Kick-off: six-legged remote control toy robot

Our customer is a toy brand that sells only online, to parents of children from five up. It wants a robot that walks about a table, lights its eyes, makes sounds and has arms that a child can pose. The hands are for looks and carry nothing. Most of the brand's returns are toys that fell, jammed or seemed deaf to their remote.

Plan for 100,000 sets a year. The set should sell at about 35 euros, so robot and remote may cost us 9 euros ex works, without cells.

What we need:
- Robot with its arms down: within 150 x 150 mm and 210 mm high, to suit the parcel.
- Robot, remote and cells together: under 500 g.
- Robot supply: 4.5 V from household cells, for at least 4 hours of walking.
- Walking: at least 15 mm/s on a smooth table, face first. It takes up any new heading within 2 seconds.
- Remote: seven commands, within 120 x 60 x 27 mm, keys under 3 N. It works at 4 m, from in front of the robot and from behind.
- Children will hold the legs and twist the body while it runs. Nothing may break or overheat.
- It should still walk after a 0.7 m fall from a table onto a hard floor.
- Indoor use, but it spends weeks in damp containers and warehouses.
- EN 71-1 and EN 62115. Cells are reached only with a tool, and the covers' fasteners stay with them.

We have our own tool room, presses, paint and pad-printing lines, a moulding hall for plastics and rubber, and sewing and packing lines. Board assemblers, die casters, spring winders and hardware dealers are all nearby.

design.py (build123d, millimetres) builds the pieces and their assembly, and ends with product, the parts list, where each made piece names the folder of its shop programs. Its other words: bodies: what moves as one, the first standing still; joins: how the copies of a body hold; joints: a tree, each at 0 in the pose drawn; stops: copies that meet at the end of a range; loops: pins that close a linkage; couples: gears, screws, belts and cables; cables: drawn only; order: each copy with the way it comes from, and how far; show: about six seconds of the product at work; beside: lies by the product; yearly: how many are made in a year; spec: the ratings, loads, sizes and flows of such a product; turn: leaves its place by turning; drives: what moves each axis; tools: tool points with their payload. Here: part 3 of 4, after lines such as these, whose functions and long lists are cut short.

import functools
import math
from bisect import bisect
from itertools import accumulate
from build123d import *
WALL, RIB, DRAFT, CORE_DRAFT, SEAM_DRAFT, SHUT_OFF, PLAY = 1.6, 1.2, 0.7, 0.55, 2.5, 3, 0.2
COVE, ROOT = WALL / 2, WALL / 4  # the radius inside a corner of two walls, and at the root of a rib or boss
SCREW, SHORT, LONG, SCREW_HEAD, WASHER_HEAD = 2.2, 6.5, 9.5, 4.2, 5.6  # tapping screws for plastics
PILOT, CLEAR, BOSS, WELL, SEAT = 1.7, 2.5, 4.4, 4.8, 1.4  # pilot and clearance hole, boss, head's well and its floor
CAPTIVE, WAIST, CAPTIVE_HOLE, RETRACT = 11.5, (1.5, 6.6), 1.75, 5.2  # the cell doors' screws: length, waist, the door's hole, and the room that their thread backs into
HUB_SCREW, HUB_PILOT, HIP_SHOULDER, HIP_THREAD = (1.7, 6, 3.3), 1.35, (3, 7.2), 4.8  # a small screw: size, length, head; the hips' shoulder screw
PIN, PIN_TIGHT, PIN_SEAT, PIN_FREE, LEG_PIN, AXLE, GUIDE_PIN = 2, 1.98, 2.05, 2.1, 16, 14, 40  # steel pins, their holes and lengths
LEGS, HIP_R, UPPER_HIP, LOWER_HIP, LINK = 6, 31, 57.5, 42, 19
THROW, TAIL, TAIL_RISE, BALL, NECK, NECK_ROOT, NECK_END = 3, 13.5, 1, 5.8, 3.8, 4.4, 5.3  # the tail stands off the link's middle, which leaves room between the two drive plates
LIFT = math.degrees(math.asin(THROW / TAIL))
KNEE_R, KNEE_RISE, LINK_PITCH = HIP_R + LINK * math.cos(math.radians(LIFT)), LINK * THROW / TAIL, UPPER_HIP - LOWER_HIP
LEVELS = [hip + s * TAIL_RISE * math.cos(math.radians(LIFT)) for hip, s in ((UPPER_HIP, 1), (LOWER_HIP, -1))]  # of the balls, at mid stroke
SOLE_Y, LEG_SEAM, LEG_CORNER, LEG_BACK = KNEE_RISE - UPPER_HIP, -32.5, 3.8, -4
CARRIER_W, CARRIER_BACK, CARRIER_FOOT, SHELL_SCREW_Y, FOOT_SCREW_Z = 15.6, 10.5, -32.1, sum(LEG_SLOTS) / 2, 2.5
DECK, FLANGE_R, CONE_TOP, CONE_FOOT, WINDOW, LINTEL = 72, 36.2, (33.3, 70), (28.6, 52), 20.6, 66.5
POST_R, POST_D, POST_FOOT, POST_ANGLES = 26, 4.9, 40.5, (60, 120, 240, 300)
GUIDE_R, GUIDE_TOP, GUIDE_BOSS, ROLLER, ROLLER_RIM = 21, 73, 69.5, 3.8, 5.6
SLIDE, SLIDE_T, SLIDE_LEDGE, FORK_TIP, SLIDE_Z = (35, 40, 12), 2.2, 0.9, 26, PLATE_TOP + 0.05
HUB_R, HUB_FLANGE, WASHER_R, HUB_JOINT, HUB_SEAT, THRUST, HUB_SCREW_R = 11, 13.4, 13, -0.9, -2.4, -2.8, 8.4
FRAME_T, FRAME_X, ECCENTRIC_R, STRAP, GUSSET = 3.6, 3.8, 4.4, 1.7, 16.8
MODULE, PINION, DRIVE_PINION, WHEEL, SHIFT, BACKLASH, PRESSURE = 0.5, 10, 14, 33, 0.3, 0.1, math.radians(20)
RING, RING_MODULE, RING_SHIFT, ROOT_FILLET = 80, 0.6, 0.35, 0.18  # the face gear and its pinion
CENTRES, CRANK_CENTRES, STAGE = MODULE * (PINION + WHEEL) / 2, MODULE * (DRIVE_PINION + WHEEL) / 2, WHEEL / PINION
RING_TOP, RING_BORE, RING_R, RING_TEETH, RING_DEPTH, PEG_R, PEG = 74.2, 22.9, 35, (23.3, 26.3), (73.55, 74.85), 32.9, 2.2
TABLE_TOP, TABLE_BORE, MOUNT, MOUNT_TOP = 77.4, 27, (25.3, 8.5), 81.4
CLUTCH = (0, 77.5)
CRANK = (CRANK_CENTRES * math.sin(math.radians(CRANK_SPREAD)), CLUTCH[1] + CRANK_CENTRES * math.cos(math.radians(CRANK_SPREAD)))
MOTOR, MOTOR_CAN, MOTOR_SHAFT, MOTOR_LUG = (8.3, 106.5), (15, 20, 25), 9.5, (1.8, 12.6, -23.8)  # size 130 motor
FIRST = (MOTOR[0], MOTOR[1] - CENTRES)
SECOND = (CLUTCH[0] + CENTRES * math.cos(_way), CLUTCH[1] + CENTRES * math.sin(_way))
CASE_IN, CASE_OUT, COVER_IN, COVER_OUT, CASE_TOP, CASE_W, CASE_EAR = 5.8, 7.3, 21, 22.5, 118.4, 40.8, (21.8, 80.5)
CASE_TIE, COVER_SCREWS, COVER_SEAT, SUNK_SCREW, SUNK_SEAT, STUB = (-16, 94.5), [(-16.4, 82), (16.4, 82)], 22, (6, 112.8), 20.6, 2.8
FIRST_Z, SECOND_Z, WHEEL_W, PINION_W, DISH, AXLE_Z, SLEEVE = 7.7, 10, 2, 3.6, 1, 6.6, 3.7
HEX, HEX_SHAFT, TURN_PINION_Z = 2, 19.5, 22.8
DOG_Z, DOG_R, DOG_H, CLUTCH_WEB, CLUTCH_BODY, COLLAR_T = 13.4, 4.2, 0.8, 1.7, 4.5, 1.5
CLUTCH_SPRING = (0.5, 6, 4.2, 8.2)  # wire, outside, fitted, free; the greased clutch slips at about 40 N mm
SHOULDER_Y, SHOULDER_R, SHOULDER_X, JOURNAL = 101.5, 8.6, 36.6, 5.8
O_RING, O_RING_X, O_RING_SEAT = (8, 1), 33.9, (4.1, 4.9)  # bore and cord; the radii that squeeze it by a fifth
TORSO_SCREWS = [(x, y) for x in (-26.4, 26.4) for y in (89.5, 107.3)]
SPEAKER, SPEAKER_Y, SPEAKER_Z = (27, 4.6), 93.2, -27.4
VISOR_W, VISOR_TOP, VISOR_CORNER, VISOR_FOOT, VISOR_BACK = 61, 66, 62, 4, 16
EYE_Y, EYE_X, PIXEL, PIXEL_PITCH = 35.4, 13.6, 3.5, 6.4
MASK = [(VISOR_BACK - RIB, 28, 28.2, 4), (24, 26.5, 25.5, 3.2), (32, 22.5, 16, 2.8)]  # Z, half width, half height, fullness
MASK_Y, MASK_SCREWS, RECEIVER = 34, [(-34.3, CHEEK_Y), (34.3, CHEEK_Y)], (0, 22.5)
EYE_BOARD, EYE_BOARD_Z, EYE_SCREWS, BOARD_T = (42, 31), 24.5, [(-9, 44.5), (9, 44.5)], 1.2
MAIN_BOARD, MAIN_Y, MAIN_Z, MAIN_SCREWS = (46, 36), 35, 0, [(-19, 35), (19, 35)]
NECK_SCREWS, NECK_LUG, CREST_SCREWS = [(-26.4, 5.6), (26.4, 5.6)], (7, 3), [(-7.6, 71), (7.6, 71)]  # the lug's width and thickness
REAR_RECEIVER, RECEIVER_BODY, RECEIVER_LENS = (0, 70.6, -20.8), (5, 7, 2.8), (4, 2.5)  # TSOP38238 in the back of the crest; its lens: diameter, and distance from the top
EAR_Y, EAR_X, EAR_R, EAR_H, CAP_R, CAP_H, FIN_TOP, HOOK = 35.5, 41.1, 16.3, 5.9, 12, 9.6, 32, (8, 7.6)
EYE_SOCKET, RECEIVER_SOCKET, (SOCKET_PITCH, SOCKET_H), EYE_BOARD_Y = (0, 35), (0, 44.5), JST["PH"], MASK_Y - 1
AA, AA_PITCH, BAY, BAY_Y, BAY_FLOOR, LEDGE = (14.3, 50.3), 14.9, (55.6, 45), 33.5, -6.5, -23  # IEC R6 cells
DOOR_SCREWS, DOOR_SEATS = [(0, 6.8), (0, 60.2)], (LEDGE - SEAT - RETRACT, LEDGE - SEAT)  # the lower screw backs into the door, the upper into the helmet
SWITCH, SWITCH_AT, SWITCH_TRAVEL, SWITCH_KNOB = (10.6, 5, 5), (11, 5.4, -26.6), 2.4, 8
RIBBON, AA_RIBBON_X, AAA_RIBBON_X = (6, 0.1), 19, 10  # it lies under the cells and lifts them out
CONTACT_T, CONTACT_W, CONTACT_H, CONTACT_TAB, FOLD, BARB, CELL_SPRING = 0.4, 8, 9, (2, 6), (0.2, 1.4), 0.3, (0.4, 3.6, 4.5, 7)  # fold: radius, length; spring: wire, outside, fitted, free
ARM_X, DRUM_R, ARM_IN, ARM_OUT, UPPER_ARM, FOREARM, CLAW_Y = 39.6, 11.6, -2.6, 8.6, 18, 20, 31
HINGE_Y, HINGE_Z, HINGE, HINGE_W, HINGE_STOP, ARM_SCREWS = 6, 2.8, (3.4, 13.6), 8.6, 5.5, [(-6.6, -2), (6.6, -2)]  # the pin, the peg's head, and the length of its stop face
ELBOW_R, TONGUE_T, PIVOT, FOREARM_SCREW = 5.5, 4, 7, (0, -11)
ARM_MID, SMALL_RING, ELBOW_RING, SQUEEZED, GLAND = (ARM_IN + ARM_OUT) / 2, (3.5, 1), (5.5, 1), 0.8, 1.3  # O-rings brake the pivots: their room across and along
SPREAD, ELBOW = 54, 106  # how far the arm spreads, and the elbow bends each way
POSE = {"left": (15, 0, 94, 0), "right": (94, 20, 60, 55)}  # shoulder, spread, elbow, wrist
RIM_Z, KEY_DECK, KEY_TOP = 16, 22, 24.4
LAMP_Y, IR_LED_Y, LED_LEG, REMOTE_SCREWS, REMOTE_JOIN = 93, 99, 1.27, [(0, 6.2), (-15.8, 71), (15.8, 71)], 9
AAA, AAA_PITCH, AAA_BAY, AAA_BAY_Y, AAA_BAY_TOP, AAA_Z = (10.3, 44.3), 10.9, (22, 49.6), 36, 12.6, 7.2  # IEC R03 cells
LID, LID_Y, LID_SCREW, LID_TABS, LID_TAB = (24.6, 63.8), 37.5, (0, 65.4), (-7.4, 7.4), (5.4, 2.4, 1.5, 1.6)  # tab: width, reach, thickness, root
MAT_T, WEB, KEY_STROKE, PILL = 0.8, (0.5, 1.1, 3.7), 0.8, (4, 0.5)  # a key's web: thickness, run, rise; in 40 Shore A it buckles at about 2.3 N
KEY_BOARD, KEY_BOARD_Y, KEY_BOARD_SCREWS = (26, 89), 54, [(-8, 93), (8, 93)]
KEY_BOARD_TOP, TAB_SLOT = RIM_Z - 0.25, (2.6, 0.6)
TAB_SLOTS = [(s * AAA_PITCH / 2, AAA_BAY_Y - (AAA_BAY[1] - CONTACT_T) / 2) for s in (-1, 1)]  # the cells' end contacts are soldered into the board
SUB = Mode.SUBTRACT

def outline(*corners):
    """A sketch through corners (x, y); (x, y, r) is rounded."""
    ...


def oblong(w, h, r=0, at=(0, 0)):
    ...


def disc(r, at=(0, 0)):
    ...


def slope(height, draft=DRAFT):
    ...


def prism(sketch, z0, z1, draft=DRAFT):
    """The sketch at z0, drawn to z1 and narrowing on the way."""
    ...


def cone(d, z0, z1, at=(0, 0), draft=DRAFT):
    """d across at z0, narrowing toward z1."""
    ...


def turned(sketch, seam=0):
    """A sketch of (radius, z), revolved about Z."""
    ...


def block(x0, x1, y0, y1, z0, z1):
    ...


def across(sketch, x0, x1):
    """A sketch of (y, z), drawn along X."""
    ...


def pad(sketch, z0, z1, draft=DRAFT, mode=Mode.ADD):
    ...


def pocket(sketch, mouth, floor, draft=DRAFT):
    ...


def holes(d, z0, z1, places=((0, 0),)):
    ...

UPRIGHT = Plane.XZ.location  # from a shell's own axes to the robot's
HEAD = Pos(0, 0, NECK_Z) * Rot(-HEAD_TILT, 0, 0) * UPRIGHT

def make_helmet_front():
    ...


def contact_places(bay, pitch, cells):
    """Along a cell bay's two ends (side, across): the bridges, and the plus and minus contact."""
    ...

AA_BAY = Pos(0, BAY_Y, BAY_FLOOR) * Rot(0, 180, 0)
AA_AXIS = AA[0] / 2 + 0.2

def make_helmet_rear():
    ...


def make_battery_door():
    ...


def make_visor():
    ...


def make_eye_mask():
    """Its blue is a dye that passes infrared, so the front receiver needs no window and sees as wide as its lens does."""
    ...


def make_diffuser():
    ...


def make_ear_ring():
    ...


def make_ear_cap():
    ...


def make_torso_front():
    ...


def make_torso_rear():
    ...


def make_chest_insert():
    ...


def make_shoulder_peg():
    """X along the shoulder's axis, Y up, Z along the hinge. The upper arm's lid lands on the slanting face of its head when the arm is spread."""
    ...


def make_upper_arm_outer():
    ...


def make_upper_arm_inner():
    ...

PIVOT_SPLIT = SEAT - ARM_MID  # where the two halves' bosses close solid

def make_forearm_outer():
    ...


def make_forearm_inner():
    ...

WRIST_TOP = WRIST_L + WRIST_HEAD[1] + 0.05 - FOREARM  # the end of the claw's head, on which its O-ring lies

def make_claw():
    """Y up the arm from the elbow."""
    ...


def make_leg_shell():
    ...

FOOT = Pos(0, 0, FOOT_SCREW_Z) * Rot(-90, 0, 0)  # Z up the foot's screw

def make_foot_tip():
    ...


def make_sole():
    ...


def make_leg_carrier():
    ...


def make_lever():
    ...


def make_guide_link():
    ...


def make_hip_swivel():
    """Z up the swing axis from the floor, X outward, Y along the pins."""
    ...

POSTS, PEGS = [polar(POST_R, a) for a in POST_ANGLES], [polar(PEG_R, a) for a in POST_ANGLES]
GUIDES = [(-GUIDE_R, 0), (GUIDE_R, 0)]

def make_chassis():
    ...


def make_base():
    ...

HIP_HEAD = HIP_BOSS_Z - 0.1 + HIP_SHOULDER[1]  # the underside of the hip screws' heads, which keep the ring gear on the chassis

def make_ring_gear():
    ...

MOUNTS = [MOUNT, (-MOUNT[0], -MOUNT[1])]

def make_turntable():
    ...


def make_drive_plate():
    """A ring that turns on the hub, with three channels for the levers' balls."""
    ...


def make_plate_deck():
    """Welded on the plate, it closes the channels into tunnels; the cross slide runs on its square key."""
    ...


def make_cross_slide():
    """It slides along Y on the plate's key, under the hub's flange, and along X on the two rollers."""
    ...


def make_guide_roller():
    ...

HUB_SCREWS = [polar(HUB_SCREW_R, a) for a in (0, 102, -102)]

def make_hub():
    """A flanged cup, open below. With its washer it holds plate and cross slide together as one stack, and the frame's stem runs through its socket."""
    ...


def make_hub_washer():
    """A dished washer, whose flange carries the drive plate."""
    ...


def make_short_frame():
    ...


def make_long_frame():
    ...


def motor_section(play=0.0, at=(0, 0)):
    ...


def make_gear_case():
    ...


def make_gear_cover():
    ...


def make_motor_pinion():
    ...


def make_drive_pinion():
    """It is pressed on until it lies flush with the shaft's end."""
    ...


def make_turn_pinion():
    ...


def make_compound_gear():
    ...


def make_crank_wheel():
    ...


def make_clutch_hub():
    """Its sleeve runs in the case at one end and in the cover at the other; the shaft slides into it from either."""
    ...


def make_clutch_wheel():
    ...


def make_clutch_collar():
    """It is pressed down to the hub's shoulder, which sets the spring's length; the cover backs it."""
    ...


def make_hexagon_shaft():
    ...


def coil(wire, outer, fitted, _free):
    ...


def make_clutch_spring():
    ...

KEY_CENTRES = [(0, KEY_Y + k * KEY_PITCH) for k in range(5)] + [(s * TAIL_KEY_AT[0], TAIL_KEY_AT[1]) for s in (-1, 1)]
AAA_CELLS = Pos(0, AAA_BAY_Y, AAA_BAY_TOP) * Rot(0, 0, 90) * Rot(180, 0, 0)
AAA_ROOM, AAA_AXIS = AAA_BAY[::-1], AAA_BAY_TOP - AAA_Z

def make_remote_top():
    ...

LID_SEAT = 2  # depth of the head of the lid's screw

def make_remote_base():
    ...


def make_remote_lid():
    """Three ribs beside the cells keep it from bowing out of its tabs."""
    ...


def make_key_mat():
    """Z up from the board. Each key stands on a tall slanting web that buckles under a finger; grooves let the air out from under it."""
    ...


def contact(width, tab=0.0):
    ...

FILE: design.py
# A bridge's tab passes through the bay's floor and is folded over behind it: how far that lies from the plate's edge
BRIDGES = {"AA bridge": (CONTACT_W + AA_PITCH, AA_AXIS + WALL - CONTACT_H / 2), "AAA bridge": (CONTACT_W + AAA_PITCH, AAA_AXIS + RIB - CONTACT_H / 2)}


def bridge(width, reach):
    (r, length), edge = FOLD, CONTACT_H / 2
    back = edge + reach + 0.1
    fold = outline((edge, 0), (back, 0, r), (back, -length), (back + CONTACT_T, -length), (back + CONTACT_T, CONTACT_T, r + CONTACT_T), (edge, CONTACT_T))
    with BuildPart() as plate:
        add(contact(width))
        add(across(fold, -CONTACT_TAB[0] / 2, CONTACT_TAB[0] / 2))
    return plate.part


def make_aa_bridge():
    return bridge(*BRIDGES["AA bridge"])


def make_aaa_bridge():
    return bridge(*BRIDGES["AAA bridge"])


def make_end_contact():
    return contact(CONTACT_W, CONTACT_TAB[1])


def make_cell_spring():
    return coil(*CELL_SPRING)


def board(size, centre_y, screws, cutouts=()):
    with BuildPart() as part:
        with BuildSketch():
            RectangleRounded(*size, 2)
            with Locations(*[(x, y - centre_y) for x, y in screws]):
                Circle(CLEAR / 2, mode=SUB)
            for cutout in cutouts:
                add(Pos(0, -centre_y) * cutout, mode=SUB)
        extrude(amount=BOARD_T)
    return part.part


def make_main_board():
    return board(MAIN_BOARD, MAIN_Y, MAIN_SCREWS)


def make_eye_board():
    return board(EYE_BOARD, EYE_BOARD_Y, EYE_SCREWS)


def make_key_board():
    return board(KEY_BOARD, KEY_BOARD_Y, KEY_BOARD_SCREWS, [disc(0.4, (s * LED_LEG, LAMP_Y)) for s in (-1, 1)] + [oblong(*TAB_SLOT, 0.29, at) for at in TAB_SLOTS])


# ---------------------------------------------------------------- bought parts

def tapping_screw(d, length, head=SCREW_HEAD, washer=0.0, shank=None):
    """shank: the diameter and length of a plain shoulder or waist under the head."""
    r, h, top = d / 2, head / 2, 0.83 * d
    flange = [(washer / 2, 0), (washer / 2, 0.6), (h, 0.6)] if washer else [(h, 0)]
    plain = [(r, -shank[1]), (shank[0] / 2, -shank[1]), (shank[0] / 2, 0)] if shank else [(r, 0)]
    with BuildPart() as screw:
        add(turned(outline((0, -length), (0.2, -length), (r, 0.8 * d - length), *plain, *flange, (h, 0.58 * top), (2 * h / 3, top), (0, top))))
        add([prism(oblong(*size), top, top / 2, 0) for size in ((d, 0.5), (0.5, d))], mode=SUB)
    return screw.part


def dowel(length):
    with BuildPart() as pin:
        Cylinder(PIN / 2, length, align=(Align.CENTER, Align.CENTER, Align.MIN))
        chamfer(pin.edges().filter_by(GeomType.CIRCLE), 0.2)
    return pin.part


def cell(size, button):
    r, length = size[0] / 2, size[1]
    with BuildPart() as part:
        add(turned(outline((0, 0), (r - 0.4, 0), (r, 0.5), (r, length - 1.7), (r - 0.4, length - 1.2), (button / 2, length - 1.2), (button / 2, length), (0, length))))
    return part.part


def led(d, height):
    with BuildPart() as part:
        add(turned(outline((0, 0), (d / 2 + 0.4, 0), (d / 2 + 0.4, 1), (d / 2, 1), (d / 2, height, d / 2 - 0.05), (0, height))))
        add([prism(oblong(0.5, 0.5, 0, (s * LED_LEG, 0)), 0, -4, 0) for s in (-1, 1)])
    return part.part


def motor_can():  # the suppression capacitor across its terminals is left out
    x, y, z = MOTOR_LUG
    with BuildPart() as can:
        pad(motor_section(), 0, -MOTOR_CAN[2], 0)
        add([cone(6, 0, 1.6, draft=0), cone(10, -MOTOR_CAN[2], -MOTOR_CAN[2] - 2, draft=0)])
        add([block(s * x - 0.8, s * x + 0.8, 9, y, z - 0.2, z + 0.2) for s in (-1, 1)])  # terminals
        holes(PIN + 0.06, 2, -MOTOR_CAN[2])
        holes(13.4, -3, 6 - MOTOR_CAN[2])
    return can.part


def motor_rotor():  # the knurl under the pinion is drawn plain
    with BuildPart() as rotor:
        add([cone(PIN, MOTOR_SHAFT, 0.2 - MOTOR_CAN[2], draft=0), cone(12.6, -3.2, 6.2 - MOTOR_CAN[2], draft=0)])
    return rotor.part


def o_ring(bore, cord):
    with BuildPart() as ring:
        Torus((bore + cord) / 2, cord / 2)
    return ring.part


def carbon_pill():
    with BuildPart() as pill:
        add(cone(PILL[0], 0, PILL[1], draft=0))
    return pill.part


def ribbon(bay, pitch, cells, size, axis):
    """Glued to the bay's floor at one side, it runs under the cells, and its free end lies round the last."""
    (w, t), last, r = RIBBON, (cells - 1) / 2 * pitch, size[0] / 2
    side = outline((-bay[1] / 2 + 1, 0), (last + r + t, 0, COVE + t), (last + r + t, axis), (last + r, axis), (last + r, t, COVE), (-bay[1] / 2 + 1, t))
    end = (disc(r + t, (last, axis)) - disc(r, (last, axis))) & oblong(2 * r, 2 * r, 0, (last + r, axis + r))
    with BuildPart() as part:
        add([across(face, -w / 2, w / 2) for face in (side, end)])
    return part.part


def receiver():  # its leads are drawn cropped
    (w, h, t), (d, drop) = RECEIVER_BODY, RECEIVER_LENS
    with BuildPart() as part:
        pad(oblong(w, h, 0, (0, drop - h / 2)), 0, t, 0)
        add(turned(outline((0, 0), (d / 2, 0), (d / 2, -d / 2, d / 2 - 0.1), (0, -d / 2))))
        add([block(x - 0.25, x + 0.25, drop - h, drop - h - 2.5, t - 1.2, t - 0.8) for x in (-1.8, 0, 1.8)])
    return part.part


def speaker():
    r, h = SPEAKER[0] / 2, SPEAKER[1]
    with BuildPart() as part:
        add(turned(outline((0, 1.4), (5, 1.4), (r - 1.5, 0.4), (r - 1.5, 0), (r, 0), (r, 2), (7, 2.8), (7, h), (0, h))))
    return part.part


def switch_body():
    with BuildPart() as body:
        pad(oblong(*SWITCH[:2]), 0, SWITCH[2], 0)
        pocket(oblong(3 + SWITCH_TRAVEL, 3.1), 0, 1, 0)
        pocket(oblong(6 + SWITCH_TRAVEL, 3.7), 0.5, 2.6, 0)
        add([prism(oblong(0.5, 1.4, 0, (k * 3, 0)), SWITCH[2], SWITCH[2] + 2.5, 0) for k in (-1, 0, 1)])
    return body.part


def switch_slider():
    with BuildPart() as slider:
        pad(oblong(6, 3.6), 0.55, 2.55, 0)
        pad(oblong(3, 3), 1, -SWITCH_KNOB, 0)
    return slider.part


# ---------------------------------------------------------------- where each copy stands

FLIP = Rot(180, 0, 0)
TURN_SIDE = Plane.YZ.location  # the gearbox's right half, with the turning drive
WALK_SIDE = Rot(0, 0, 180) * TURN_SIDE
SIDES = (WALK_SIDE, TURN_SIDE)
TRIPODS = (Pos(0, 0, LEVELS[0] - THROW), Pos(0, 0, LEVELS[1] + THROW) * Rot(0, 0, 180))  # the lifted tripod's plate, and the standing one's
LEG_WAYS = [Rot(0, 0, 360 / LEGS * k) for k in range(LEGS)]
HIP_AXES = [way * Pos(0, -HIP_R) * Rot(0, 0, -90) for way in LEG_WAYS]
UPPER_LINKS, LOWER_LINKS = ([hip * Pos(0, 0, z) * Rot(0, -LIFT * (-1) ** k, 0) for k, hip in enumerate(HIP_AXES)] for z in (UPPER_HIP, LOWER_HIP))
LEVERS = [LOWER_LINKS[k] * FLIP if k % 2 else UPPER_LINKS[k] for k in range(LEGS)]
GUIDE_LINKS = [(UPPER_LINKS if k % 2 else LOWER_LINKS)[k] for k in range(LEGS)]
SHINS = [way * Pos(0, -KNEE_R, UPPER_HIP + KNEE_RISE * (-1) ** k) * UPRIGHT for k, way in enumerate(LEG_WAYS)]
EARS = [HEAD * Pos(s * EAR_X, EAR_Y) * Rot(0, s * 90, 0) for s in (1, -1)]
REMOTE = Pos(-150, -32, 4) * Rot(0, 0, 6) * Rot(38, 0, 0) * Rot(0, 0, -41)


def arm_places(name):
    """The places of one arm's peg, upper arm, forearm and claw."""
    s, (swing, spread, elbow, wrist) = 1 if name == "left" else -1, POSE[name]
    turn = Pos(0, 0, SHOULDER_Y) * Rot(-swing, 0, 0) * Rot(0, 0, 90 - 90 * s)
    upper = turn * Pos(ARM_X + HINGE_Z, 0, HINGE_Y) * Rot(0, -spread, 0) * Pos(-HINGE_Z, 0, -HINGE_Y) * Plane.YZ.location
    fore = upper * Pos(0, -UPPER_ARM, ARM_MID) * Rot(0, 0, -s * elbow)
    return turn * UPRIGHT, upper, fore, fore * Rot(0, wrist, 0)


ARMS = [arm_places(name) for name in POSE]
SMALL_RINGS = [place for peg, _, _, claw in ARMS for place in (*(peg * Pos(ARM_X + HINGE_Z, HINGE_Y, s * (HINGE_W + SQUEEZED) / 2) for s in (-1, 1)), claw * Pos(0, WRIST_TOP + 0.6) * Rot(90, 0, 0))]


def meshed(angle, at, count, mate_at, mate_count):
    """The angle at which a gear's mate stands, for their teeth to mesh."""
    way = math.degrees(math.atan2(mate_at[1] - at[1], mate_at[0] - at[0]))
    return way + 180 + 180 / mate_count - (angle - way) * count / mate_count


def train(side, angle):
    """The places of the clutch shaft, the second and first compound gear and the motor's pinion, at z = 0."""
    places, last = [side * Pos(*CLUTCH) * Rot(0, 0, angle)], CLUTCH
    for at in (SECOND, FIRST, MOTOR):
        angle, last = meshed(angle, last, WHEEL, at, PINION), at
        places.append(side * Pos(*at) * Rot(0, 0, angle))
    return places


TRAINS = [train(WALK_SIDE, meshed(180, CRANK, WHEEL, CLUTCH, DRIVE_PINION)), train(TURN_SIDE, 180 / PINION - 90)]
SPRING_Z = DOG_Z + CLUTCH_WEB


def bay_parts(bay, room, pitch, cells, size, axis):
    """The places of a bay's cells, springs, bridges and end contacts."""
    bridges, ends = contact_places(room, pitch, cells)
    plate = lambda side, y: bay * Pos(side * room[0] / 2, y, axis) * Plane((0, 0, 0), x_dir=(0, side, 0), z_dir=(-side, 0, 0)).location
    springs = [plate((-1) ** (k + 1), (k - (cells - 1) / 2) * pitch) * Pos(0, 0, CONTACT_T) for k in range(cells)]
    return [s * Pos(0, 0, CELL_SPRING[2]) for s in springs], springs, [plate(*b) for b in bridges], [plate(*e) for e in ends]


AA_PARTS = bay_parts(HEAD * AA_BAY, BAY, AA_PITCH, 3, AA, AA_AXIS)
AAA_PARTS = bay_parts(REMOTE * AAA_CELLS, AAA_ROOM, AAA_PITCH, 2, AAA, AAA_AXIS)

# Short screws, by what they hold; each head bears at its place, and its shank points to -z
SCREWS = {
    "foot": [shin * FOOT * Pos(0, 0, CARRIER_FOOT + SEAT + 0.02) for shin in SHINS],
    "shell": [shin * Pos(0, SHELL_SCREW_Y, CARRIER_BACK - SEAT) * FLIP for shin in SHINS],
    "base": [Pos(*at, POST_FOOT - SEAT) * FLIP for at in POSTS],
    "case": [side * Pos(*CASE_TIE, CASE_OUT) for side in SIDES],
    "cover": [side * Pos(*at) for side in SIDES for at in (*((*xy, COVER_SEAT) for xy in COVER_SCREWS), (*SUNK_SCREW, SUNK_SEAT))],
    "mount": [Pos(*at, MOUNT_TOP + SEAT + 0.02) for at in MOUNTS],
    "upper arm": [arm[1] * Pos(*at, -0.4) * FLIP for arm in ARMS for at in ARM_SCREWS],
    "forearm": [arm[2] * Pos(*at, -ARM_MID) * FLIP for arm in ARMS for at in ((0, 0), FOREARM_SCREW)],
    "ear": [ear * FLIP for ear in EARS],
    "eye board": [HEAD * Pos(*at, EYE_BOARD_Z - BOARD_T) * FLIP for at in EYE_SCREWS],
    "mask": [HEAD * Pos(*at, VISOR_BACK - RIB - 4 - SEAT) * FLIP for at in MASK_SCREWS],
    "main board": [HEAD * Pos(*at, MAIN_Z + BOARD_T) for at in MAIN_SCREWS],
    "key board": [REMOTE * Pos(*at, KEY_BOARD_TOP) for at in KEY_BOARD_SCREWS],
    "remote": [REMOTE * Pos(*at, REMOTE_JOIN - SEAT) * FLIP for at in REMOTE_SCREWS],
}
CAPTIVE_SCREWS = [*(HEAD * Pos(*at, seat) * FLIP for at, seat in zip(DOOR_SCREWS, DOOR_SEATS)), REMOTE * Pos(*LID_SCREW, LID_SEAT) * FLIP]
LONG_SCREWS = [place * Pos(*at, -t - SEAT) * FLIP for place, t, places in ((UPRIGHT, WALL, TORSO_SCREWS), (HEAD, NECK_LUG[1], NECK_SCREWS), (HEAD, WALL, CREST_SCREWS)) for at in places]
STEM_SCREWS = [t * Pos(-FRAME_X, 0, HUB_SEAT) * FLIP for t in TRIPODS]
PIN_PLACES = [link * Pos(x, -LEG_PIN / 2) * Rot(-90, 0, 0) for k in range(LEGS) for x in (0, LINK) for link in (UPPER_LINKS[k], LOWER_LINKS[k])]

if __name__ == "__main__":
    def copies(piece, places):
        return [place * piece for place in places]

    assembly = Compound(children=[
        Location() * make_chassis(),  # Chassis-1
        Location() * make_base(),  # Base-1
        Location() * make_ring_gear(),  # Ring gear-1
        *copies(dowel(GUIDE_PIN), [Pos(*at, GUIDE_TOP - GUIDE_PIN) for at in GUIDES]),  # Guide pin

        *copies(make_hip_swivel(), HIP_AXES),  # Hip swivel
        *copies(tapping_screw(SCREW, HIP_SHOULDER[1] + HIP_THREAD, washer=WASHER_HEAD, shank=HIP_SHOULDER), [hip * Pos(0, 0, HIP_HEAD) for hip in HIP_AXES]),  # Hip screw
        *copies(make_lever(), LEVERS),  # Lever
        *copies(make_guide_link(), GUIDE_LINKS),  # Guide link
        *copies(dowel(LEG_PIN), PIN_PLACES),  # Leg pin
        *copies(make_leg_carrier(), SHINS),  # Leg carrier
        *copies(make_leg_shell(), SHINS),  # Leg shell
        *copies(make_foot_tip(), SHINS),  # Foot tip
        *copies(make_sole(), [shin * FOOT * Pos(0, 0, SOLE_Y) for shin in SHINS]),  # Sole
        *copies(make_drive_plate(), TRIPODS),  # Drive plate
        *copies(make_plate_deck(), TRIPODS),  # Plate deck
        *copies(make_cross_slide(), [t * Pos(0, 0, SLIDE_Z) for t in TRIPODS]),  # Cross slide
        *copies(make_guide_roller(), [t * Pos(*at, SLIDE_Z + SLIDE_T / 2) for t in TRIPODS for at in GUIDES]),  # Guide roller
        *copies(make_hub(), TRIPODS),  # Hub
        *copies(make_hub_washer(), TRIPODS),  # Hub washer
        *copies(tapping_screw(*HUB_SCREW), [t * Pos(*at, HUB_SEAT) * FLIP for t in TRIPODS for at in HUB_SCREWS]),  # Hub screw
        TURN_SIDE * Pos(0, CRANK[1] - THROW, -FRAME_X) * make_short_frame(),  # Short frame-1
        TURN_SIDE * Pos(0, CRANK[1] + THROW, FRAME_X) * make_long_frame(),  # Long frame-1
        *copies(make_crank_wheel(), [WALK_SIDE * Pos(s * CRANK[0], CRANK[1]) * Rot(0, 0, 180) for s in (1, -1)]),  # Crank wheel
        Location() * make_turntable(),  # Turntable-1
        *copies(make_gear_case(), SIDES),  # Gear case
        *copies(make_gear_cover(), SIDES),  # Gear cover
        *copies(motor_can(), [side * Pos(*MOTOR, CASE_IN) for side in SIDES]),  # Motor
        *copies(motor_rotor(), [t[3] * Pos(0, 0, CASE_IN) for t in TRAINS]),  # Motor rotor
        *copies(make_motor_pinion(), [t[3] * Pos(0, 0, FIRST_Z) for t in TRAINS]),  # Motor pinion
        *copies(make_compound_gear(), [place for t in TRAINS for place in (t[2] * Pos(0, 0, FIRST_Z), t[1] * Pos(0, 0, SECOND_Z))]),  # Compound gear
        *copies(dowel(AXLE), [side * Pos(*at, AXLE_Z) for side in SIDES for at in (FIRST, SECOND)]),  # Gear axle
        *copies(make_hexagon_shaft(), [t[0] * Pos(0, 0, z) for t, z in zip(TRAINS, (-PINION_W / 2, TURN_PINION_Z + PINION_W - HEX_SHAFT))]),  # Hexagon shaft
        TRAINS[0][0] * Pos(0, 0, -PINION_W / 2) * make_drive_pinion(),  # Drive pinion-1
        TRAINS[1][0] * Pos(0, 0, TURN_PINION_Z) * make_turn_pinion(),  # Turn pinion-1
        *copies(make_clutch_hub(), [t[0] * Pos(0, 0, DOG_Z) for t in TRAINS]),  # Clutch hub
        *copies(make_clutch_wheel(), [t[0] * Pos(0, 0, DOG_Z) for t in TRAINS]),  # Clutch wheel
        *copies(make_clutch_spring(), [t[0] * Pos(0, 0, SPRING_Z) for t in TRAINS]),  # Clutch spring
        *copies(make_clutch_collar(), [t[0] * Pos(0, 0, SPRING_Z + CLUTCH_SPRING[2]) for t in TRAINS]),  # Clutch collar
        UPRIGHT * make_torso_front(),  # Torso front-1
        UPRIGHT * make_torso_rear(),  # Torso rear-1
        UPRIGHT * make_chest_insert(),  # Chest insert-1
        UPRIGHT * Pos(0, SPEAKER_Y, SPEAKER_Z) * speaker(),  # Speaker-1
        *copies(make_shoulder_peg(), [arm[0] for arm in ARMS]),  # Shoulder peg
        *copies(o_ring(*O_RING), [arm[0] * Pos(O_RING_X, 0) * Rot(0, 90, 0) for arm in ARMS]),  # Friction ring
        *copies(o_ring(*SMALL_RING), SMALL_RINGS),  # Small ring
        *copies(o_ring(*ELBOW_RING), [arm[2] * Pos(0, 0, PIVOT_SPLIT + GLAND / 2) for arm in ARMS]),  # Elbow ring
        *copies(make_upper_arm_outer(), [arm[1] for arm in ARMS]),  # Upper arm outer
        *copies(make_upper_arm_inner(), [arm[1] for arm in ARMS]),  # Upper arm inner
        *copies(make_forearm_outer(), [arm[2] for arm in ARMS]),  # Forearm outer
        *copies(make_forearm_inner(), [arm[2] for arm in ARMS]),  # Forearm inner
        *copies(make_claw(), [arm[3] for arm in ARMS]),  # Claw
        HEAD * make_helmet_front(),  # Helmet front-1
        HEAD * make_helmet_rear(),  # Helmet rear-1
        HEAD * make_battery_door(),  # Battery door-1
        HEAD * make_visor(),  # Visor-1
        HEAD * make_eye_mask(),  # Eye mask-1
        HEAD * Pos(0, EYE_Y - PIXEL_PITCH / 2, MASK[-1][0] - 1.7) * make_diffuser(),  # Diffuser-1
        HEAD * Pos(0, EYE_BOARD_Y, EYE_BOARD_Z - BOARD_T) * make_eye_board(),  # Eye board-1
        HEAD * Pos(0, MAIN_Y, MAIN_Z) * make_main_board(),  # Main board-1
        HEAD * Pos(*REAR_RECEIVER) * receiver(),  # Rear receiver-1
        HEAD * Pos(*SWITCH_AT) * switch_body(),  # Power switch-1
        HEAD * Pos(*SWITCH_AT) * Pos(SWITCH_TRAVEL / 2, 0) * switch_slider(),  # Switch slider-1
        *copies(make_ear_ring(), EARS),  # Ear ring
        *copies(make_ear_cap(), EARS),  # Ear cap
        *copies(cell(AA, 5.1), AA_PARTS[0]),  # AA cell
        *copies(make_aa_bridge(), AA_PARTS[2]),  # AA bridge
        HEAD * AA_BAY * Pos(AA_RIBBON_X, 0) * ribbon(BAY, AA_PITCH, 3, AA, AA_AXIS),  # AA ribbon-1
        REMOTE * make_remote_base(),  # Remote base-1
        REMOTE * make_remote_top(),  # Remote top-1
        REMOTE * make_remote_lid(),  # Remote lid-1
        REMOTE * Pos(0, 0, KEY_BOARD_TOP) * make_key_mat(),  # Key mat-1
        *copies(carbon_pill(), [REMOTE * Pos(*at, KEY_BOARD_TOP + KEY_STROKE) for at in KEY_CENTRES]),  # Carbon pill
        REMOTE * Pos(0, KEY_BOARD_Y, KEY_BOARD_TOP - BOARD_T) * make_key_board(),  # Key board-1
        REMOTE * Pos(0, IR_LED_Y, RIM_Z) * Rot(-90, 0, 0) * led(5, 8.6),  # Infrared LED-1
        REMOTE * Pos(0, LAMP_Y, KEY_BOARD_TOP + 1.4) * led(3, 5.16),  # Indicator LED-1
        *copies(cell(AAA, 3.7), AAA_PARTS[0]),  # AAA cell
        *copies(make_aaa_bridge(), AAA_PARTS[2]),  # AAA bridge
        REMOTE * AAA_CELLS * Pos(AAA_RIBBON_X, 0) * ribbon(AAA_ROOM, AAA_PITCH, 2, AAA, AAA_AXIS),  # AAA ribbon-1
        *copies(make_end_contact(), AA_PARTS[3] + AAA_PARTS[3]),  # End contact
        *copies(make_cell_spring(), AA_PARTS[1] + AAA_PARTS[1]),  # Cell spring
        *copies(tapping_screw(SCREW, SHORT), [place for places in SCREWS.values() for place in places]),  # Screw
        *copies(tapping_screw(SCREW, LONG), LONG_SCREWS + STEM_SCREWS),  # Long screw
        *copies(tapping_screw(SCREW, CAPTIVE, shank=WAIST), CAPTIVE_SCREWS),  # Captive screw
    ])


ORANGE, BLUE, BLACK, NATURAL = "#f26a21 plastic", "#0f6fb8 plastic", "black plastic", "white plastic"
POM = "acetal (POM)"
MADE = {
    ("ABS", ORANGE): ["Helmet front", "Helmet rear", "Battery door", "Ear cap", "Torso front", "Torso rear", "Leg shell", "Remote top", "Remote base", "Remote lid"],
    ("ABS", BLUE): ["Ear ring", "Chest insert", "Upper arm outer", "Upper arm inner", "Forearm outer", "Forearm inner", "Foot tip", "Chassis", "Eye mask"],
    ("ABS", BLACK): ["Claw", "Base", "Leg carrier", "Turntable"],
    ("PC", "#1d4fa8 clear"): ["Visor"],
    ("PET", "white plastic"): ["Diffuser"],
    (POM, BLACK): ["Lever", "Guide link", "Cross slide", "Hub", "Hub washer"],
    (POM, "#123a66 plastic"): ["Hip swivel"],
    (POM, NATURAL): ["Ring gear", "Crank wheel", "Compound gear", "Clutch hub", "Clutch collar"],
    (POM, ORANGE): ["Shoulder peg"],
    ("PA6", BLACK): ["Drive plate", "Plate deck", "Guide roller", "Short frame", "Long frame"],
    ("PA6-GF30", BLACK): ["Gear case", "Gear cover"],  # filled, so that the journals keep their play in damp air
    ("PA6", NATURAL): ["Motor pinion", "Drive pinion", "Turn pinion", "Clutch wheel"],
    ("TPE", "#0b4a80 rubber"): ["Sole"],
    ("silicone", "#0a62a5 rubber"): ["Key mat"],
    ("free-cutting steel 11SMnPb30", "nickel"): ["Hexagon shaft"],
    ("spring steel", "steel"): ["Clutch spring"],
    ("spring steel", "nickel"): ["Cell spring"],
    ("brass C260", "nickel"): ["AA bridge", "AAA bridge", "End contact"],
    ("FR4", "green"): ["Main board", "Key board"],
    ("FR4", "black"): ["Eye board"],
}
MOTOR_NAME, SWITCH_NAME = "size 130 brushed DC motor 4.5 V 12000 rpm, 1.25 A at stall, with knurled shaft and suppression capacitor", f"slide switch SPDT 2 A, knob {SWITCH_KNOB} mm"
BOUGHT = {
    "Screw": {"bought": f"TAPPING {SCREW}x{SHORT}"},
    "Long screw": {"bought": f"TAPPING {SCREW}x{LONG}"},
    "Hip screw": {"bought": f"washer-head shoulder tapping screw {SCREW} x {HIP_THREAD}, shoulder {HIP_SHOULDER[0]} x {HIP_SHOULDER[1]}", "material": "steel", "finish": "zinc steel", "grams": 0.7,
                  "threads": [{"male": True, "d": SCREW, "pitch": -0.99, "from": [0, 0, -HIP_SHOULDER[1]], "to": [0, 0, -HIP_SHOULDER[1] - HIP_THREAD]}]},
    "Hub screw": {"bought": f"pan-head tapping screw {HUB_SCREW[0]} x {HUB_SCREW[1]}", "material": "steel", "finish": "zinc steel", "grams": 0.15, "threads": [{"male": True, "d": HUB_SCREW[0], "pitch": -0.64, "from": [0, 0, 0], "to": [0, 0, -HUB_SCREW[1]]}]},
    "Captive screw": {"bought": f"captive tapping screw {SCREW} x {CAPTIVE} with a waist of {WAIST[0]} x {WAIST[1]}", "material": "steel", "finish": "zinc steel", "grams": 0.3,
                      "threads": [{"male": True, "d": SCREW, "pitch": -0.99, "from": [0, 0, -WAIST[1]], "to": [0, 0, -CAPTIVE]}]},  # it cuts its way through the door, then turns free on its waist
    "Leg pin": {"bought": f"steel pin {PIN} x {LEG_PIN}, knurled at its middle", "material": "steel", "finish": "nickel", "grams": 0.4},  # the knurl is drawn plain
    "Gear axle": {"bought": f"ISO2338 {PIN}x{AXLE}"},
    "Guide pin": {"bought": f"ISO2338 {PIN}x{GUIDE_PIN}"},
    "Friction ring": {"bought": f"ORING {O_RING[0]}x{O_RING[1]}"},
    "Small ring": {"bought": f"ORING {SMALL_RING[0]}x{SMALL_RING[1]}"},
    "Elbow ring": {"bought": f"ORING {ELBOW_RING[0]}x{ELBOW_RING[1]}"},
    "Carbon pill": {"bought": f"conductive carbon pill {PILL[0]} x {PILL[1]} for keypads", "material": "silicone", "finish": "black rubber", "grams": 0.01},
    **{name: {"bought": f"satin ribbon {RIBBON[0]} mm, cut to {length}", "material": "fabric", "finish": "#c0281e fabric", "grams": 0.05} for name, length in (("AA ribbon", 62), ("AAA ribbon", 34))},
    "Rear receiver": {"bought": "infrared receiver TSOP38238, 38 kHz", "material": "ABS", "finish": "black plastic", "grams": 0.3},
    "AA cell": {"bought": "CELL AA", "grams": 23},
    "AAA cell": {"bought": "CELL AAA", "grams": 11},
    "Infrared LED": {"bought": "LED 5", "finish": "clear"},
    "Indicator LED": {"bought": "LED 3", "finish": "#300808 plastic"},
    "Motor": {"bought": MOTOR_NAME, "material": "steel", "finish": "zinc steel", "grams": 11},
    "Motor rotor": {"bought": MOTOR_NAME, "material": "steel", "finish": "steel", "grams": 6},
    "Speaker": {"bought": "mylar speaker 27 mm 8 ohm 0.5 W", "material": "steel", "finish": "black plastic", "grams": 5},
    "Power switch": {"bought": SWITCH_NAME, "material": "steel", "finish": "nickel", "grams": 0.8},
    "Switch slider": {"bought": SWITCH_NAME, "material": "PA6", "finish": "black plastic", "grams": 0.1},
}
PIECES = {name: {"folder": name.lower().replace(" ", "_"), "material": material, "finish": finish} for (material, finish), names in MADE.items() for name in names} | BOUGHT
for name in (*BRIDGES, "Drive plate"):  # the bridges' tabs are folded, and the plate's tongues melted, after fitting
    PIECES[name]["set"] = True

X, Y, Z = [1, 0, 0], [0, 1, 0], [0, 0, 1]
HERE = Location()


def point(place, *xyz):
    return [round(v, 4) for v in (place * Pos(*xyz)).position]


def way(place, *xyz):
    return [round(v, 6) for v in (place * Pos(*xyz)).position - place.position]


def named(piece, *numbers):
    return [f"{piece}-{n}" for n in numbers]


def nth(n, *pieces):
    return [f"{piece}-{n}" for piece in pieces]


def screws(what, share=0, shares=1):
    """The short screws that hold this, or one of several equal shares of them."""
    first, count = sum(len(SCREWS[name]) for name in list(SCREWS)[:list(SCREWS).index(what)]), len(SCREWS[what]) // shares
    return named("Screw", *range(first + share * count + 1, first + (share + 1) * count + 1))


def joint(name, on, at, axis, kind="hinge", moves=None, **more):
    return {"name": name, "type": kind, "on": on, "moves": moves or name, "at": at, "axis": axis, **more}


def put(names, place=HERE, start=None, travel=0, **more):
    """A step of the order: the copies come from the direction start, in the axes of place."""
    return {"put": [names] if isinstance(names, str) else names, **({"from": way(place, *start), "travel": travel} if start else {}), **more}


def group(name, *steps):
    return {"group": name, "steps": list(steps)}


UP, DOWN, SEAM_SLOPE = (0, 0, 1), (0, 0, -1), slope(1, SEAM_DRAFT + 0.2)
bodies = {
    "chassis": ["Chassis-1", "Base-1", "Ring gear-1", *named("Guide pin", 1, 2)],
    "torso": [*nth(1, "Turntable", "Torso front", "Torso rear", "Chest insert", "Speaker", "Helmet front", "Helmet rear", "Battery door", "Visor", "Eye mask", "Diffuser", "Eye board", "Main board", "Power switch", "Rear receiver", "AA ribbon"),
              *(c for n in (1, 2) for c in nth(n, "Gear case", "Gear cover", "Motor", "Ear ring", "Ear cap", "AA bridge", "End contact")), *(c for n in (1, 2, 3) for c in nth(n, "AA cell", "Cell spring")),
              *named("Gear axle", 1, 2, 3, 4), *named("Long screw", *range(1, len(LONG_SCREWS) + 1)), *(c for what in ("case", "cover", "mount", "ear", "eye board", "mask", "main board") for c in screws(what)), *named("Captive screw", 1, 2)],
    "front crank": ["Crank wheel-1"], "rear crank": ["Crank wheel-2"], "power": ["Switch slider-1"],
}
joints = [
    joint("turn", "chassis", [0, 0, RING_TOP], Z, moves="torso"),
    joint("gait", "torso", [0, -CRANK[0], CRANK[1]], X, moves="front crank"),
    joint("rear crank", "torso", [0, CRANK[0], CRANK[1]], X),
    joint("power", "torso", point(HEAD, *SWITCH_AT), way(HEAD, -1, 0, 0), "slide", range=[0, SWITCH_TRAVEL], holds_by=["Switch slider-1", "Power switch-1"]),
]
couples, loops, joins = [], [], [[pin, "Ring gear-1", "press"] for pin in named("Guide pin", 1, 2)]

# The two gear trains. Each shaft gets its pinion, and each clutch its collar, on a bench press; in the gearbox they only slide together.
bench_steps, gear_steps = [], []
for n, (name, side, places, pinion) in enumerate(zip(("walk", "turn"), SIDES, TRAINS, ("Drive pinion-1", "Turn pinion-1")), 1):
    shaft, hub, wheel, spring, collar = nth(n, "Hexagon shaft", "Clutch hub", "Clutch wheel", "Clutch spring", "Clutch collar")
    (first, second), (rotor, small), axles = named("Compound gear", 2 * n - 1, 2 * n), nth(n, "Motor rotor", "Motor pinion"), named("Gear axle", 2 * n - 1, 2 * n)
    stages = {f"{name} shaft": [shaft, pinion, hub, wheel, spring, collar], f"{name} second gear": [second], f"{name} first gear": [first], f"{name} rotor": [rotor, small]}
    bodies |= stages
    joints += [joint(stage, "torso", point(place, 0, 0, SECOND_Z), X) for stage, place in zip(stages, places)]
    drivers = [("gait", -WHEEL / DRIVE_PINION, "Crank wheel-1") if name == "walk" else ("turn", -RING / PINION, "Ring gear-1"), *((stage, -STAGE, gear) for stage, gear in zip(stages, (wheel, second, first)))]
    couples += [{"follows": stage, "drive": drive, "ratio": ratio, "between": [own, mate]} for stage, own, (drive, ratio, mate) in zip(stages, (pinion, second, first, small), drivers)]
    joins += [[pinion, shaft, "press"], [collar, hub, "press"], [small, rotor, "press"]]
    bench_steps += [group(f"{name} shaft", put(shaft), put(pinion, side, DOWN if name == "walk" else UP, 10)), group(f"{name} clutch", put(hub), *(put(piece, side, UP, 15) for piece in (wheel, spring, collar)))]
    gear_steps += [put(piece, side, UP, 25) for piece in (axles, first, small, second, f"@{name} clutch", f"Gear cover-{n}", screws("cover", n - 1, 2))]
couples.append({"follows": "rear crank", "drive": "walk shaft", "ratio": -DRIVE_PINION / WHEEL, "between": ["Crank wheel-2", "Drive pinion-1"]})

# The two tripods and their legs. Their ranges are the strokes that the cranks give them.
stack_steps, leg_steps = [], []
for n, (name, tripod, s) in enumerate(zip(("short", "long"), TRIPODS, (-1, 1)), 1):
    plate, slide, rollers = f"plate {n}", f"cross slide {n}", named("Guide roller", 2 * n - 1, 2 * n)
    hub_screws, stem_screw = named("Hub screw", *range(3 * n - 2, 3 * n + 1)), f"Long screw-{len(LONG_SCREWS) + n}"
    bodies |= {f"{name} frame": [f"{name.title()} frame-1", *nth(n, "Hub", "Hub washer"), *hub_screws, stem_screw], plate: nth(n, "Drive plate", "Plate deck"), slide: [f"Cross slide-{n}"]}
    joints += [
        joint(f"{name} frame", "front crank", [s * FRAME_X, -CRANK[0], CRANK[1] + s * THROW], X),
        joint(plate, f"{name} frame", point(tripod, 0, 0, 0), Z),
        joint(slide, plate, point(tripod, 0, 0, SLIDE_Z), Y, "slide", range=[-THROW, THROW]),
    ]
    loops.append({"between": [f"{name} frame", "rear crank"], "at": [s * FRAME_X, CRANK[0], CRANK[1] + s * THROW], "axis": X})
    for roller, at in zip(rollers, GUIDES):
        body, centre = roller.lower().replace("-", " "), point(tripod, *at, SLIDE_Z + SLIDE_T / 2)
        bodies[body] = [roller]
        joints.append(joint(body, "chassis", centre, Z, "slide", range=sorted([0, -s * 2 * THROW])))
        loops.append({"between": [slide, body], "type": "slot", "at": centre, "axis": Z, "along": X})
    joins.append([*nth(n, "Plate deck", "Drive plate"), "weld"])  # by ultrasound
    bench_steps += [
        group(plate, put(f"Drive plate-{n}"), put(f"Plate deck-{n}", HERE, UP, 10)),
        group(f"stack {n}", put(f"Hub-{n}"), *(put(piece, HERE, DOWN, 20) for piece in (f"Cross slide-{n}", f"@{plate}", f"Hub washer-{n}", hub_screws)),
              *(put(roller, tripod, (x / GUIDE_R, 0, 0), 10) for roller, (x, _) in zip(rollers, GUIDES))),
    ]
    stack_steps += [put(piece, HERE, DOWN, 50) for piece in (f"@stack {n}", stem_screw)]
    for k in range(n - 1, LEGS, 2):
        m, hip, shin = k + 1, HIP_AXES[k], SHINS[k]
        swivel, lever, guide, carrier, shell, foot, sole = nth(m, "Hip swivel", "Lever", "Guide link", "Leg carrier", "Leg shell", "Foot tip", "Sole")
        pins, along = named("Leg pin", *range(4 * k + 1, 4 * k + 5)), way(hip, 0, 1, 0)
        lever_pin, guide_pin = pins[2:][::-s]
        upper_link, lower_link = (lever, guide)[::-s]
        stroke = sorted([s * 0.5, -s * (2 * LIFT + 0.5)])
        bodies |= {f"hip {m}": [swivel, f"Hip screw-{m}", *pins[:2]], f"lever {m}": [lever, lever_pin], f"guide link {m}": [guide, guide_pin], f"leg {m}": [carrier, shell, foot, sole, *screws("foot", k, LEGS), *screws("shell", k, LEGS)]}
        joints += [
            joint(f"swing {m}", "chassis", point(hip, 0, 0, DECK - 3), Z, moves=f"hip {m}", range=[-LIFT - 0.5, LIFT + 0.5]),
            joint(f"lift {m}", f"hip {m}", point(LEVERS[k], 0, 0, 0), along, moves=f"lever {m}", range=stroke),
            joint(f"guide link {m}", f"hip {m}", point(GUIDE_LINKS[k], 0, 0, 0), along, range=stroke),
            joint(f"knee {m}", f"lever {m}", point(LEVERS[k], LINK, 0, 0), [-v for v in along], moves=f"leg {m}", range=stroke),
        ]
        loops += [
            {"between": [f"guide link {m}", f"leg {m}"], "at": point(GUIDE_LINKS[k], LINK, 0, 0), "axis": along},
            {"between": [plate, f"lever {m}"], "type": "slot", "at": point(LEVERS[k], -TAIL, 0, TAIL_RISE), "axis": Z, "along": way(hip, 1, 0, 0)},
        ]
        joins += [[pins[0], swivel, "press"], [pins[1], swivel, "press"], [lever_pin, lever, "press"], [guide_pin, guide, "press"], [sole, foot, "snap"]]
        bench_steps += [
            group(f"shin {m}", put(foot), put(sole, shin, (0, -1, 0), 10), put(carrier, shin, (0, 1, 0), 15), put(screws("foot", k, LEGS), shin, (0, 1, 0), 45)),
            group(f"leg {m}", put(swivel), put(upper_link, HERE, UP, 20), put(lower_link, HERE, DOWN, 20), put(pins[:2], shin, (1, 0, 0), 25), put(f"@shin {m}", shin, UP, 30),
                  put(pins[2:], shin, (1, 0, 0), 25), put(shell, shin, (0, SEAM_SLOPE, 1), 30), put(screws("shell", k, LEGS), path=[way(shin, 0, 0, -21), way(shin, 0, -50, 0)])),  # the links are swung out of the driver's way
        ]
        leg_steps += [put(f"@leg {m}", hip, (1, 0, 0), 45), put(f"Hip screw-{m}", HERE, UP, 60)]

# The arms are set by hand: their halves are screwed together solid, and a squeezed O-ring brakes each pivot.
# Shoulder and wrist have no stop; they go all round once the arm is spread clear of the body.
arm_steps, stops = [], []
for n, ((name, (swing, spread, elbow, _)), (peg, upper, fore, claw)) in enumerate(zip(POSE.items(), ARMS), 1):
    stem, ring, elbow_ring, outer, inner, fore_outer, fore_inner, hand = nth(n, "Shoulder peg", "Friction ring", "Elbow ring", "Upper arm outer", "Upper arm inner", "Forearm outer", "Forearm inner", "Claw")
    *hinge_rings, wrist_ring = named("Small ring", *range(3 * n - 2, 3 * n + 1))
    bodies |= {f"{name} peg": [stem, ring, *hinge_rings], f"{name} upper arm": [outer, inner, *screws("upper arm", n - 1, 2)],
               f"{name} forearm": [fore_outer, fore_inner, elbow_ring, *screws("forearm", n - 1, 2)], f"{name} claw": [hand, wrist_ring]}
    out = {f"{name} spread": 45 - spread}
    joints += [
        joint(f"{name} shoulder", "torso", point(peg, SHOULDER_X - 2, 0, 0), [-1, 0, 0], moves=f"{name} peg", after=out | {f"{name} elbow": 70 - elbow}, holds_by=[ring, "Torso front-1"]),
        joint(f"{name} spread", f"{name} peg", point(upper, 0, HINGE_Y, HINGE_Z), way(upper, -1, 0, 0), moves=f"{name} upper arm", range=[-spread, SPREAD - spread], holds_by=[hinge_rings[0], outer]),
        joint(f"{name} elbow", f"{name} upper arm", point(fore, 0, 0, 0), way(fore, 0, 0, 2 * n - 3), moves=f"{name} forearm", range=[-ELBOW - elbow, ELBOW - elbow], after=out | {f"{name} shoulder": 75 - swing}, holds_by=[elbow_ring, outer]),
        joint(f"{name} wrist", f"{name} forearm", point(claw, 0, 1 - FOREARM, 0), way(claw, 0, 1, 0), moves=f"{name} claw", after=out, holds_by=[wrist_ring, fore_inner]),
    ]
    stops.append({"joint": f"{name} spread", "at": SPREAD - spread, "between": [inner, stem]})
    arm_steps += [
        group(f"{name} peg", put(stem), put(ring, peg, (-1, 0, 0), 10), *(put(piece, peg, (0, 0, s), 10) for piece, s in zip(hinge_rings, (-1, 1)))),
        group(f"{name} forearm", put(fore_outer), put(elbow_ring, fore, DOWN, 10)),
        group(f"{name} claw", put(hand), put(wrist_ring, claw, (0, 1, 0), 10)),
        group(f"{name} arm", put(outer), put(f"@{name} peg", upper, DOWN, 25), put(inner, path=[way(upper, 0, 0, -1.4), way(upper, 0, -30, 0)]), put(screws("upper arm", n - 1, 2), upper, DOWN, 25),
              put(f"@{name} forearm", upper, UP, 20), put(f"@{name} claw", upper, DOWN, 20), put(fore_inner, upper, DOWN, 20), put(screws("forearm", n - 1, 2), upper, DOWN, 25)),
    ]

CONTACTS = {"End contact-1": 1, "AA bridge-1": 2, "AA bridge-2": 3, "End contact-2": 0, "End contact-3": 4, "AAA bridge-1": 5, "End contact-4": 0}
joins += [[f"Cell spring-{n}", plate, "solder"] for plate, n in CONTACTS.items() if n]
joins += [[plate, "Helmet rear-1" if k < 4 else "Remote base-1", "stake" if "bridge" in plate else "press"] for k, plate in enumerate(CONTACTS)]
pills = named("Carbon pill", *range(1, len(KEY_CENTRES) + 1))
joins += [["Key mat-1", pill, "overmould"] for pill in pills] + [["AA ribbon-1", "Helmet rear-1", "glue"], ["AAA ribbon-1", "Remote base-1", "glue"], ["Rear receiver-1", "Helmet rear-1", "glue"]]
joins += [["Chest insert-1", "Torso front-1", "glue"], ["Speaker-1", "Torso rear-1", "glue"], ["Diffuser-1", "Eye mask-1", "glue"], ["Power switch-1", "Helmet rear-1", "glue"],
          *([piece, "Key board-1", "solder"] for piece in ("Infrared LED-1", "Indicator LED-1", "End contact-3", "End contact-4"))]
sprung = [group(f"contact {n}", put(plate), put(f"Cell spring-{n}", place, UP, 10)) for (plate, n), place in zip(((p, n) for p, n in CONTACTS.items() if n), AA_PARTS[1] + AAA_PARTS[1])]
lid_tail = point(REMOTE, 0, LID_Y - LID[1] / 2, WALL)

order = [
    *bench_steps,
    group("gearbox", put("Gear case-1"), *(put(piece, TURN_SIDE, UP, 45) for piece in ("Short frame-1", named("Crank wheel", 1, 2), "@walk shaft", "Long frame-1", "Gear case-2")),
          *(put(screws("case", n, 2), side, UP, 25) for n, side in enumerate(SIDES)), *(put(nth(n, "Motor", "Motor rotor"), side, DOWN, 50) for n, side in enumerate(SIDES, 1)),
          *gear_steps, put("@turn shaft", TURN_SIDE, UP, 25), put("Turntable-1", HERE, DOWN, 45), put(screws("mount"), HERE, UP, 45)),
    group("ring gear", put("Ring gear-1"), put(named("Guide pin", 1, 2), HERE, DOWN, 10)),
    *arm_steps,
    group("chest", put("Torso front-1"), put("Chest insert-1", UPRIGHT, UP, 12)),
    group("back", put("Torso rear-1"), put("Speaker-1", UPRIGHT, UP, 35)),
    *(group(f"ear {n}", put(f"Ear ring-{n}"), put(f"Ear cap-{n}", ear, UP, 12), put(screws("ear", n - 1, 2), ear, DOWN, 15)) for n, ear in enumerate(EARS, 1)),
    group("eyes", put("Eye mask-1"), *(put(piece, HEAD, DOWN, 30) for piece in ("Diffuser-1", "Eye board-1", screws("eye board")))),
    group("face", put("Helmet front-1"), *(put(piece, HEAD, DOWN, 45) for piece in ("Visor-1", "@eyes", screws("mask")))),
    *sprung,
    group("nape", put("Helmet rear-1"), put([*(f"@contact {n}" for n in (1, 2, 3)), "End contact-2", "AA ribbon-1"], HEAD, DOWN, 45),
          *(put(piece, HEAD, UP, 45) for piece in (nth(1, "Power switch", "Switch slider"), "Rear receiver-1", "Main board-1", screws("main board")))),
    group("key board", put("Key board-1"), put(["Infrared LED-1", "Indicator LED-1"], REMOTE, UP, 12)),
    group("keys", put("Key mat-1"), put(pills, REMOTE, DOWN, 5)),  # the pills lie in the mould, and the mat is cured onto them
    group("remote", put("Remote base-1"), put(["@contact 4", "@contact 5", "End contact-4", "AAA ribbon-1"], REMOTE, DOWN, 25), *(put(piece, REMOTE, UP, 25) for piece in ("@key board", screws("key board"), "@keys", "Remote top-1")),
          *(put(piece, REMOTE, DOWN, 30) for piece in (screws("remote"), named("AAA cell", 1, 2))),
          put("Remote lid-1", turn={"at": lid_tail, "axis": way(REMOTE, 1, 0, 0), "angle": -8}, path=[way(REMOTE * Rot(-8, 0, 0), 0, LID_TAB[1], 0), way(REMOTE, 0, 0, -20)]), put("Captive screw-3", REMOTE, DOWN, 20)),
    put("@gearbox"),  # it stands upside down in a nest until the base is on, so each piece lies on the one before
    put("@ring gear", HERE, DOWN, 45),
    put("Chassis-1", HERE, DOWN, 50),
    *stack_steps,
    *leg_steps,
    put("Base-1", HERE, DOWN, 80),
    put(screws("base"), HERE, DOWN, 50),
    put("@chest", UPRIGHT, UP, 80),
    *(put(f"@{name} arm", UPRIGHT, DOWN, 110) for name in POSE),
    put("@back", UPRIGHT, DOWN, 80),
    put(named("Long screw", 1, 2, 3, 4), UPRIGHT, DOWN, 80),
    put("@face", path=[way(HEAD, 0, 0.3, 0), way(HEAD, 0, 4, 80)]),
    put(["@ear 1", "@ear 2"], HEAD, DOWN, 80),
    put("@nape", path=[way(HEAD, 0, 0.1, -4), way(HEAD, 0, 4, -80)]),  # the leads are plugged in just before it closes
    *(put(piece, HEAD, DOWN, 80) for piece in (named("Long screw", 5, 6, 7, 8), named("AA cell", 1, 2, 3), "Battery door-1", named("Captive screw", 1, 2))),
    put("@remote", HERE, UP, 80),
]


def lead(colour, start, end, *between):
    """A stranded wire of 0.14 mm2 in the upper body. Its ends are (place, point, heading); the points between are in the helmet's axes."""
    points = [Vector(point(start[0], *start[1])), *(Vector(point(HEAD, *p)) for p in between), Vector(point(end[0], *end[1]))]
    headings = [way(start[0], *start[2]), *(list(((b - a).normalized() + (c - b).normalized()).normalized()) for a, b, c in zip(points, points[1:], points[2:])), way(end[0], *end[2])]
    return {"d": 1, "finish": f"{colour} rubber", "through": [["torso", list(p), heading] for p, heading in zip(points, headings)]}
